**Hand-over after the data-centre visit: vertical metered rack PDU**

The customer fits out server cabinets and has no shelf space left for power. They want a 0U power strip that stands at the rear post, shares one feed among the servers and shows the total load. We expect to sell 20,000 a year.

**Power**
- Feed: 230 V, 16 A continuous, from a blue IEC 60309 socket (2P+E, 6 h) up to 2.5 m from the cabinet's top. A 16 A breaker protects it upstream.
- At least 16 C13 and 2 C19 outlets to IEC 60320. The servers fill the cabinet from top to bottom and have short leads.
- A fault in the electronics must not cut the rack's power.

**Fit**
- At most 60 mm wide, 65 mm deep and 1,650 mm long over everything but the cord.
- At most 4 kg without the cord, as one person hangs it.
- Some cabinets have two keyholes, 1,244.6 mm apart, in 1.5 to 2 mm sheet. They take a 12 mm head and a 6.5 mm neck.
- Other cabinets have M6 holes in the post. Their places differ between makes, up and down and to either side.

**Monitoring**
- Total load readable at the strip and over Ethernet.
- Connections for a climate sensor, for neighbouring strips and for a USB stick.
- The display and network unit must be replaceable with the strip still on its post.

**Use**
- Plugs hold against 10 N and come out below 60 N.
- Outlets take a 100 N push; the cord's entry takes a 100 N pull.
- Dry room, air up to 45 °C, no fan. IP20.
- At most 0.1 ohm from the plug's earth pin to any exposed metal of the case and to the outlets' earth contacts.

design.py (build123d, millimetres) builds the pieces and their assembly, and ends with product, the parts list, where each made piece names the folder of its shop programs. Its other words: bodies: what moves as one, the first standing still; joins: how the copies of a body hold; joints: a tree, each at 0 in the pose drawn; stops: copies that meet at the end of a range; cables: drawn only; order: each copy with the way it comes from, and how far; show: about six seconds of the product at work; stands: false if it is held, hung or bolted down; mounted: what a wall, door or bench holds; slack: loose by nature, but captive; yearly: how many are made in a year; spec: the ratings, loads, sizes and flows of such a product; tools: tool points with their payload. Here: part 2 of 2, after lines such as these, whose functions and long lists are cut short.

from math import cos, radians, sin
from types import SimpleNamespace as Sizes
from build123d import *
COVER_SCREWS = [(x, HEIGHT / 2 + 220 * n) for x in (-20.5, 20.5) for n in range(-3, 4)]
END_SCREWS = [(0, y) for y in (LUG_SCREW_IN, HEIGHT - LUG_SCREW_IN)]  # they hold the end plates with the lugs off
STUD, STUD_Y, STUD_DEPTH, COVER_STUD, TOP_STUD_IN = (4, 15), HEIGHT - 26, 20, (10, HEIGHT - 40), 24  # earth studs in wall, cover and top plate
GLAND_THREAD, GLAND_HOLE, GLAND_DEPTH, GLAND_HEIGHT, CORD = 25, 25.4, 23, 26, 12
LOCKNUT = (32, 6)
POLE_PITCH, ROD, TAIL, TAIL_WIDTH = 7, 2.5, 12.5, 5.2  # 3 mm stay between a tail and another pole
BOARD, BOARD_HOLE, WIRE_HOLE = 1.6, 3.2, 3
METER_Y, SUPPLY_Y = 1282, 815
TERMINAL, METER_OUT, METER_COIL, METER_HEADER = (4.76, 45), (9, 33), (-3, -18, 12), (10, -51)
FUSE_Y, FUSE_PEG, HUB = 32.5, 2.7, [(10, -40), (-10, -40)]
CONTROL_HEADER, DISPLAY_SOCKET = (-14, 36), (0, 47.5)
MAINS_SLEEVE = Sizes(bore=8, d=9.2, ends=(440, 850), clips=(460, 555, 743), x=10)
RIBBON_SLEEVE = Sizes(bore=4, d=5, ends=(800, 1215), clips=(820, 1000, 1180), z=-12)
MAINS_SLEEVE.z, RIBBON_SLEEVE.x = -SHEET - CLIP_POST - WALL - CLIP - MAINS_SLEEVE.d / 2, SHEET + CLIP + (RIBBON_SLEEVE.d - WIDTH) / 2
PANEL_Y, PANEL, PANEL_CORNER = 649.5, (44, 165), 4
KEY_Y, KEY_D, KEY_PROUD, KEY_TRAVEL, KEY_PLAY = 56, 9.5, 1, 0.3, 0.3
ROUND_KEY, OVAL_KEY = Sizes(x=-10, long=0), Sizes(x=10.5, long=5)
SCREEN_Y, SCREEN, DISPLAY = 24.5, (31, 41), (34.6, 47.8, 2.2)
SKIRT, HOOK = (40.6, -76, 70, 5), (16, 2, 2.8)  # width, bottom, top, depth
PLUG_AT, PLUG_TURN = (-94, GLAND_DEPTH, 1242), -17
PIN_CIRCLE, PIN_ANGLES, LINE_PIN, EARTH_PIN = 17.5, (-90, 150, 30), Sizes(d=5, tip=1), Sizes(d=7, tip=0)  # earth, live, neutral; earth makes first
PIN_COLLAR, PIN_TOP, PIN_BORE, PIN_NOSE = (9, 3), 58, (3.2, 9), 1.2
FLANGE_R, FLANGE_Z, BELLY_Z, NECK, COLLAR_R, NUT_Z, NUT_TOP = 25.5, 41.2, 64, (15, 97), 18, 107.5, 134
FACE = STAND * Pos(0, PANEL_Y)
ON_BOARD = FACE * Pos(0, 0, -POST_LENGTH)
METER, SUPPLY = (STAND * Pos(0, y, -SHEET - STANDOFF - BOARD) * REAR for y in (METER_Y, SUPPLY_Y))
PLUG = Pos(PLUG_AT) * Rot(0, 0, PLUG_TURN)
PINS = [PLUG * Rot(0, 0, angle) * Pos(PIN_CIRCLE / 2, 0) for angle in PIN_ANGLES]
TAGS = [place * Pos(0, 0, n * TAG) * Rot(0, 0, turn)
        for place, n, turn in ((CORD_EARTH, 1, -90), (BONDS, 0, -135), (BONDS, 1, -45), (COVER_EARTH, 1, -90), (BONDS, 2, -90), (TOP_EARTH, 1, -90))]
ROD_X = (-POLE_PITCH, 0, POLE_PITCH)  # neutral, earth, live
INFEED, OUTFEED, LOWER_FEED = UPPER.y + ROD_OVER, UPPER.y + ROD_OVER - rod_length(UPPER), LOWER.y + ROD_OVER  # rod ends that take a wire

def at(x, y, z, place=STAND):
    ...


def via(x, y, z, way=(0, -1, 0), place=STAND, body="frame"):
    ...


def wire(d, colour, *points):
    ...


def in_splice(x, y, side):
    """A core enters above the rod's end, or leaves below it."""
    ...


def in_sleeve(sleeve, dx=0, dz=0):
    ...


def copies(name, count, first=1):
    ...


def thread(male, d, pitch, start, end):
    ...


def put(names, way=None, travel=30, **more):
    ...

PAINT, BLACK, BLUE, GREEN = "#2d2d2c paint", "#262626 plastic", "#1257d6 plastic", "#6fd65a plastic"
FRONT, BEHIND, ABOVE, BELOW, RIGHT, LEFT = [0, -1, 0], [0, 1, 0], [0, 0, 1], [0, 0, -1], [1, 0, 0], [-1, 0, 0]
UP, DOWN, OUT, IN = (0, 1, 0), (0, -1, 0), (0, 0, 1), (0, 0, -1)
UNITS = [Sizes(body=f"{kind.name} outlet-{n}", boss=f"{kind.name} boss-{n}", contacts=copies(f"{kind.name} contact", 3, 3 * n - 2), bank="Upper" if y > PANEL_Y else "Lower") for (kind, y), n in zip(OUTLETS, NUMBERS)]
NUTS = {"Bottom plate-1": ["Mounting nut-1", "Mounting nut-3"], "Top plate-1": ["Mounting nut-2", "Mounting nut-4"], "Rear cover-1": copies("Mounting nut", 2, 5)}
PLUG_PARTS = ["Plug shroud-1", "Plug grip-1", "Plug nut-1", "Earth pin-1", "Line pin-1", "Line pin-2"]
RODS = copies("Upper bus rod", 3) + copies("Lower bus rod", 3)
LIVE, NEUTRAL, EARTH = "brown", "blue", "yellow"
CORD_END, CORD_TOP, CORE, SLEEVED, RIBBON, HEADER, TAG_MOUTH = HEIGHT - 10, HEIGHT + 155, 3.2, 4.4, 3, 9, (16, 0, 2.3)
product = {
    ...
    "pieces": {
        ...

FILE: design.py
        "Button spacer": {"bought": "spacer washer 4.3 x 20 x 3", "material": "steel", "finish": "zinc steel"},
        "Butt splice": {"bought": "insulated crimp butt splice 4 to 6 mm2", "material": "copper", "finish": "yellow plastic"},
        "Mains sleeve": {"bought": "insulating sleeving 8 x 0.6, 600 V 105 C", "material": "PVC", "finish": BLACK},
        "Ribbon sleeve": {"bought": "insulating sleeving 4 x 0.5, 600 V 105 C", "material": "PVC", "finish": BLACK},

        "Mains clip": {"bought": "nylon P-clip 9 mm", "material": "PA6 V0", "finish": "white plastic"},
        "Ribbon clip": {"bought": "self-adhesive nylon cable clip 5 mm", "material": "PA6 V0", "finish": "white plastic"},
        "Mounting nut": {"bought": "CLINCH M4"}, "Clinch nut": {"bought": "CLINCH M5"}, "Earth screw": {"bought": "ISO7045 M5x8", "finish": "nickel"},
        "Earth washer": {"bought": "ISO 7093 wide washer M5", "material": "steel", "finish": "nickel"},
        "Earth stud": {"bought": "STUD M4x15"}, "Earth nut": {"bought": "ISO4032 M4"},
        "Toothed washer": {"bought": "DIN 6798 toothed washer M4", "material": "steel", "finish": "zinc steel"},
        "Earth tag": {"bought": "crimp ring terminal M4 2.5 mm2", "material": "copper", "finish": "tin"},
        "Gland": {"bought": "cable gland M25 x 1.5 with seal and cord clamp", "material": "PA6 V0", "finish": BLACK, "threads": [thread(True, GLAND_THREAD, 1.5, 0, -9)]},
        "Gland locknut": {"bought": "gland locknut M25 x 1.5", "material": "PA6 V0", "finish": BLACK, "threads": [thread(False, GLAND_THREAD, 1.5, 0, LOCKNUT[1])]},
        "Display": {"bought": "TFT LCD display 2 inch 240 x 320 with LED backlight 3.3 V 0.2 W", "material": "glass", "finish": "#eef3fb plastic", "grams": 7},
        "Light pipe": {"bought": "flanged light pipe 3 x 14", "material": "PC", "finish": "#45454c plastic"},
        "RJ45 jack": {"bought": "RJ45 jack, shielded, upright", "material": "PBT-GF30 V0", "finish": "nickel", "inside": "black plastic", "grams": 4},
        "USB socket": {"bought": "USB A socket, upright", "material": "steel", "finish": "nickel", "grams": 2},
        "Key pad": {"bought": "self-adhesive firm polyurethane foam dot 5 x 1.5", "material": "foam", "finish": "black rubber"},
        "Switch": {"bought": "tactile switch 6 x 6 x 14, 5 N", "material": "PA6", "finish": BLACK},
        "Switch plunger": {"bought": "tactile switch 6 x 6 x 14, 5 N", "material": "PA6", "finish": BLACK},
    },
    "bodies": {"frame": ["Body-1"], "round key": ["Round key-1", "Key pad-1", "Switch plunger-1"], "oval key": ["Oval key-1", "Key pad-2", "Switch plunger-2"], "plug": PLUG_PARTS},
    "joins": [
        *[[unit.body, "Body-1", "snap"] for unit in UNITS],
        *[[unit.boss, unit.body, "weld"] for unit in UNITS],  # ultrasonic shear joint, from behind the well
        *[[contact, f"{unit.bank} bus rod-{n}", "solder"] for unit in UNITS for n, contact in enumerate(unit.contacts, 1)],
        *[[splice, rod, "crimp"] for splice, rod in zip(copies("Butt splice", 9), RODS[:3] + RODS)],
        # Before coating: two spot welds in the bottom plate's front flange hold and earth it, and the bushes are stud-welded
        *[[name, "Body-1", "weld"] for name in ["Bottom plate-1", *copies("Standoff", 4), *copies("Clip post", 3)]],
        # Nuts and studs are clinched: the sheet flows into a groove that is not drawn
        ["Clinch nut-1", "Body-1", "press"], ["Earth stud-1", "Body-1", "press"], ["Earth stud-2", "Rear cover-1", "press"], ["Earth stud-3", "Top plate-1", "press"],
        *[[name, sheet, "press"] for sheet, names in NUTS.items() for name in names],
        *[[name, "Body-1", "glue"] for name in copies("Liner", 2) + copies("Ribbon clip", 3)],
        *[[name, f"{run} sleeve-1", "clamp"] for run in ("Mains", "Ribbon") for name in copies(f"{run} clip", 3)],
        ["Key pad-1", "Round key-1", "glue"], ["Key pad-2", "Oval key-1", "glue"],
        ["Display-1", "Fascia-1", "glue"], *[[name, "Fascia-1", "glue"] for name in copies("Light pipe", 2)],
        *[[name, "Controller board-1", "solder"] for name in copies("RJ45 jack", 4) + copies("Switch", 2) + ["USB socket-1"]],
    ],
    # The range is the switch's; a key goes about 0.5 further as its pad gives
    "joints": [{"name": name, "type": "slide", "on": "frame", "moves": f"{shape} key", "at": at(key.x, KEY_Y, 0, FACE), "axis": BEHIND, "range": [0, KEY_TRAVEL]}
               for name, shape, key in (("select", "round", ROUND_KEY), ("scroll", "oval", OVAL_KEY))]
              + [{"name": "dangle", "type": "ball", "on": "frame", "moves": "plug", "at": at(0, 0, NUT_TOP, PLUG), "axis": ABOVE, "range": [-10, 10], "slack": True}],  # the plug swings freely on its cord
    "stops": [stop for n, (name, key) in enumerate((("select", "Round key-1"), ("scroll", "Oval key-1")), 1)
              for stop in ({"joint": name, "at": 0, "between": [key, "Fascia-1"]}, {"joint": name, "at": KEY_TRAVEL, "between": [f"Switch plunger-{n}", f"Switch-{n}"]})],
    "cables": [
        # The cord, H07RN-F 3G2.5: its 3 m are drawn as one short loop
        wire(CORD, "black", via(0, CORD_END, -GLAND_DEPTH, UP), via(0, CORD_TOP, -GLAND_DEPTH, UP), via(PLUG_AT[0] / 2, CORD_TOP - PLUG_AT[0] / 2, -GLAND_DEPTH, LEFT),
             via(PLUG_AT[0], CORD_TOP, -GLAND_DEPTH), via(0, 0, NUT_TOP, IN, PLUG, "plug"), via(0, 0, NECK[1], IN, PLUG, "plug")),
        # Cores are drawn as far as their insulation; the bare ends go on under their screws, or are crimped or soldered
        *[wire(CORE, colour, via(2 - PIN_CIRCLE / 2, 0, NECK[1], IN, place, "plug"), via(0, 0, PIN_TOP + 3, IN, place, "plug"), via(0, 0, PIN_TOP - 1, IN, place, "plug"))
          for colour, place in zip((EARTH, LIVE, NEUTRAL), PINS)],
        # Mains wiring of 2.5 mm2; a core that is alone in its splice is doubled back
        *[wire(CORE, colour, via(-side * 2, CORD_END, -GLAND_DEPTH - 1), via(side * TERMINAL[0], TERMINAL[1] + 5, 6, DOWN, METER)) for colour, side in ((LIVE, -1), (NEUTRAL, 1))],
        wire(CORE, EARTH, via(0, CORD_END, 2 - GLAND_DEPTH), via(-7, STUD_Y - 22, -18), via(-15, STUD_Y - 29, -20, LEFT), via(*TAG_MOUTH, LEFT, TAGS[0])),
        wire(CORE, EARTH, via(*TAG_MOUTH, RIGHT, TAGS[2]), via(-13, STUD_Y - 35, -37), via(-2, STUD_Y - 45, -38, RIGHT), via(*TAG_MOUTH, LEFT, TAGS[3])),
        wire(CORE, EARTH, via(*TAG_MOUTH, RIGHT, TAGS[1]), via(-12, STUD_Y - 24, -12, IN), via(-9, STUD_Y - 26, -33, IN), via(*TAG_MOUTH, LEFT, TAGS[5])),

        # The three cores that pass over the meter board have a sleeve each
        wire(SLEEVED, EARTH, via(*TAG_MOUTH, RIGHT, TAGS[4]), via(-19, METER_Y + 35, -28), via(-5, METER_Y - 15, -38), in_splice(0, INFEED, 1)),
        wire(SLEEVED, LIVE, via(-METER_OUT[0], METER_OUT[1], 0, OUT, METER), via(-13, 12, METER_COIL[2], DOWN, METER),
             *[via(x, y, METER_COIL[2], (0.4, -0.9, 0), METER) for x, y in ((-11.5, 1), (METER_COIL[0] - 2, METER_COIL[1] + 6))],  # round the voltage transformer's corner
             via(METER_COIL[0], METER_COIL[1] - 6, METER_COIL[2], DOWN, METER), in_splice(POLE_PITCH, INFEED, 1)),
        wire(SLEEVED, NEUTRAL, via(*METER_OUT, 0, OUT, METER), via(13, 12, 20, DOWN, METER), via(13, -24, 22, DOWN, METER), in_splice(-POLE_PITCH, INFEED, 1)),
        *[wire(CORE, colour, in_splice(x, OUTFEED, -1), *in_sleeve(MAINS_SLEEVE, *lay), in_splice(x, LOWER_FEED, 1))
          for colour, x, lay in zip((NEUTRAL, EARTH, LIVE), ROD_X, ((-1.7, 1), (0, -1.9), (1.7, 1)))],
        *[wire(CORE, colour, in_splice(side * POLE_PITCH, OUTFEED, -1), via(side * 6, OUTFEED - 21, -22, OUT), via(-side * TERMINAL[0], TERMINAL[1] + 5, 6, DOWN, SUPPLY))
          for colour, side in ((LIVE, 1), (NEUTRAL, -1))],
        # Six-way ribbons and the display's flex; drawn round and without their plugs
        wire(RIBBON, "grey", via(*METER_HEADER, HEADER, OUT, METER), *in_sleeve(RIBBON_SLEEVE), via(-19, SUPPLY_Y - 34, -22), via(*HUB[0], HEADER, IN, SUPPLY)),
        wire(RIBBON, "grey", via(*HUB[1], HEADER, OUT, SUPPLY), via(-21, SUPPLY_Y - 62, -24), via(-14, PANEL_Y + 55, -34), via(*CONTROL_HEADER, -BOARD - HEADER, OUT, ON_BOARD)),
        wire(1, "orange", via(0, DISPLAY_SOCKET[1] - 8, -DISPLAY[2], IN, FACE), via(0, DISPLAY_SOCKET[1] - 2, 1, UP, ON_BOARD)),
    ],
    "order": [
        *[{"group": unit.body.lower(), "steps": [put(unit.body), put(unit.contacts, FRONT, 35), put(unit.boss, FRONT)]} for unit in UNITS],
        {"group": "top end", "steps": [put("Top plate-1"), put(NUTS["Top plate-1"], path=[[0, -3, 0], [0, 0, -30]]), put("Earth stud-3", BEHIND),
                                       put("Gland-1", ABOVE), put("Gland locknut-1", path=[[0, 0, -9], [50, 0, 0]]), *[put(name, FRONT) for name in ("Toothed washer-4", "Earth tag-6", "Earth nut-4")]]},
        {"group": "bottom end", "steps": [put("Bottom plate-1"), put(NUTS["Bottom plate-1"], path=[[0, -3, 0], [0, 0, 30]])]},
        {"group": "back", "steps": [put("Rear cover-1"), put("Earth stud-2", BEHIND), put(NUTS["Rear cover-1"], FRONT), *[put(name, FRONT) for name in ("Toothed washer-3", "Earth tag-4", "Earth nut-3")]]},
        {"group": "upper bus", "steps": [put(RODS[:3]), put(copies("Butt splice", 3), ABOVE), put(copies("Butt splice", 3, 4), BELOW)]},
        {"group": "lower bus", "steps": [put(RODS[3:]), put(copies("Butt splice", 3, 7), ABOVE)]},
        *[{"group": f"{run.lower()} run", "steps": [put(f"{run} sleeve-1"), put(copies(f"{run} clip", 3), ABOVE, 420)]} for run in ("Mains", "Ribbon")],
        {"group": "control", "steps": [put("Controller board-1"), put(copies("RJ45 jack", 4) + ["USB socket-1"], FRONT), put(["Switch-1", "Switch plunger-1"], FRONT), put(["Switch-2", "Switch plunger-2"], FRONT)]},
        {"group": "controller", "steps": [put("Fascia-1"), put(["Display-1", "Round key-1", "Oval key-1", *copies("Light pipe", 2)], BEHIND), put(copies("Key pad", 2), BEHIND),
                                          put("@control", BEHIND), put(copies("Controller screw", 6), BEHIND)]},
        put("Body-1"), put("Clinch nut-1", path=[[0, 5, 0], [0, 0, 30]]), put("Earth stud-1", LEFT),
        put("@bottom end", BELOW), put(copies("Standoff", 4) + copies("Clip post", 3), BEHIND, 50),
        put("@ribbon run", path=[[10, 0, 0], [0, 50, 0]]), *[put("@" + unit.body.lower(), FRONT, 40) for unit in UNITS],
        put(copies("Liner", 2), BEHIND, 50), put(["Meter board-1", "Supply board-1"], BEHIND, 50), put(copies("Board screw", 4), BEHIND, 50),
        put("@upper bus", BEHIND), put("@lower bus", BEHIND), put("Mains guard-1", BEHIND, 50), put("@mains run", BEHIND), put(copies("Clip screw", 3), BEHIND),
        *[put(name, path=[[15, 0, 0], [0, 0, 50]]) for name in ("Toothed washer-1", "Earth tag-1", "Earth nut-1", "Earth tag-2", "Earth tag-3", "Earth tag-5", "Toothed washer-2", "Earth nut-2")],
        put("@top end", ABOVE, 45), put(copies("Front screw", 2), FRONT),
        put("@back", BEHIND, 50), put(copies("Cover screw", len(COVER_SCREWS + END_SCREWS)), BEHIND),
        put(copies("Mounting lug", 2) + copies("Button spacer", 2), BEHIND), put(copies("Lug screw", 4) + copies("Hanging button", 2), BEHIND),
        put("Earth washer-1", FRONT), put("Earth screw-1", FRONT),
        put("@controller", path=[[0, 0, HOOK[1]], [0, -40, 0]]), put("Fascia screw-1", FRONT), put(PLUG_PARTS, LEFT, 60),
    ],
    "show": [{"light": True, "seconds": 1.5}, *[{"move": {name: to}, "seconds": 0.6} for name in ("scroll", "scroll", "select") for to in (KEY_TRAVEL, 0)], {"light": True, "seconds": 1}],
    "stands": False,
    "mounted": copies("Mounting lug", 2),  # the buttons are the other way to hang it, and unscrew

    "spec": {"volts": 230, "watts": 3680, "ip": 20, "grams": 3300,  # watts passed through, about 5 lost inside; grams without the cord
             "mates": [["C13 boss-1", "C13"], ["C19 boss-1", "C19"], ["Plug shroud-1", "IEC 60309 16"], ["RJ45 jack-1", "RJ45 jack"]],
             "swap": {"pull": FRONT, "grip": "Body-1", "tools": True},
             "loads": [{"on": "C19 boss-3", "newtons": 60, "way": FRONT}, {"on": "C13 boss-9", "newtons": 100, "way": BEHIND}, {"on": "Gland-1", "newtons": 100, "way": ABOVE}],
             "amps": {"C13 contact-3": 10, **{name: 16 for name in RODS + ["Line pin-1", "Line pin-2", "C19 contact-3"]}},
             "live": {name: 230 for name in RODS[0::3] + RODS[2::3] + [name for unit in UNITS for name in unit.contacts[::2]]}},
}
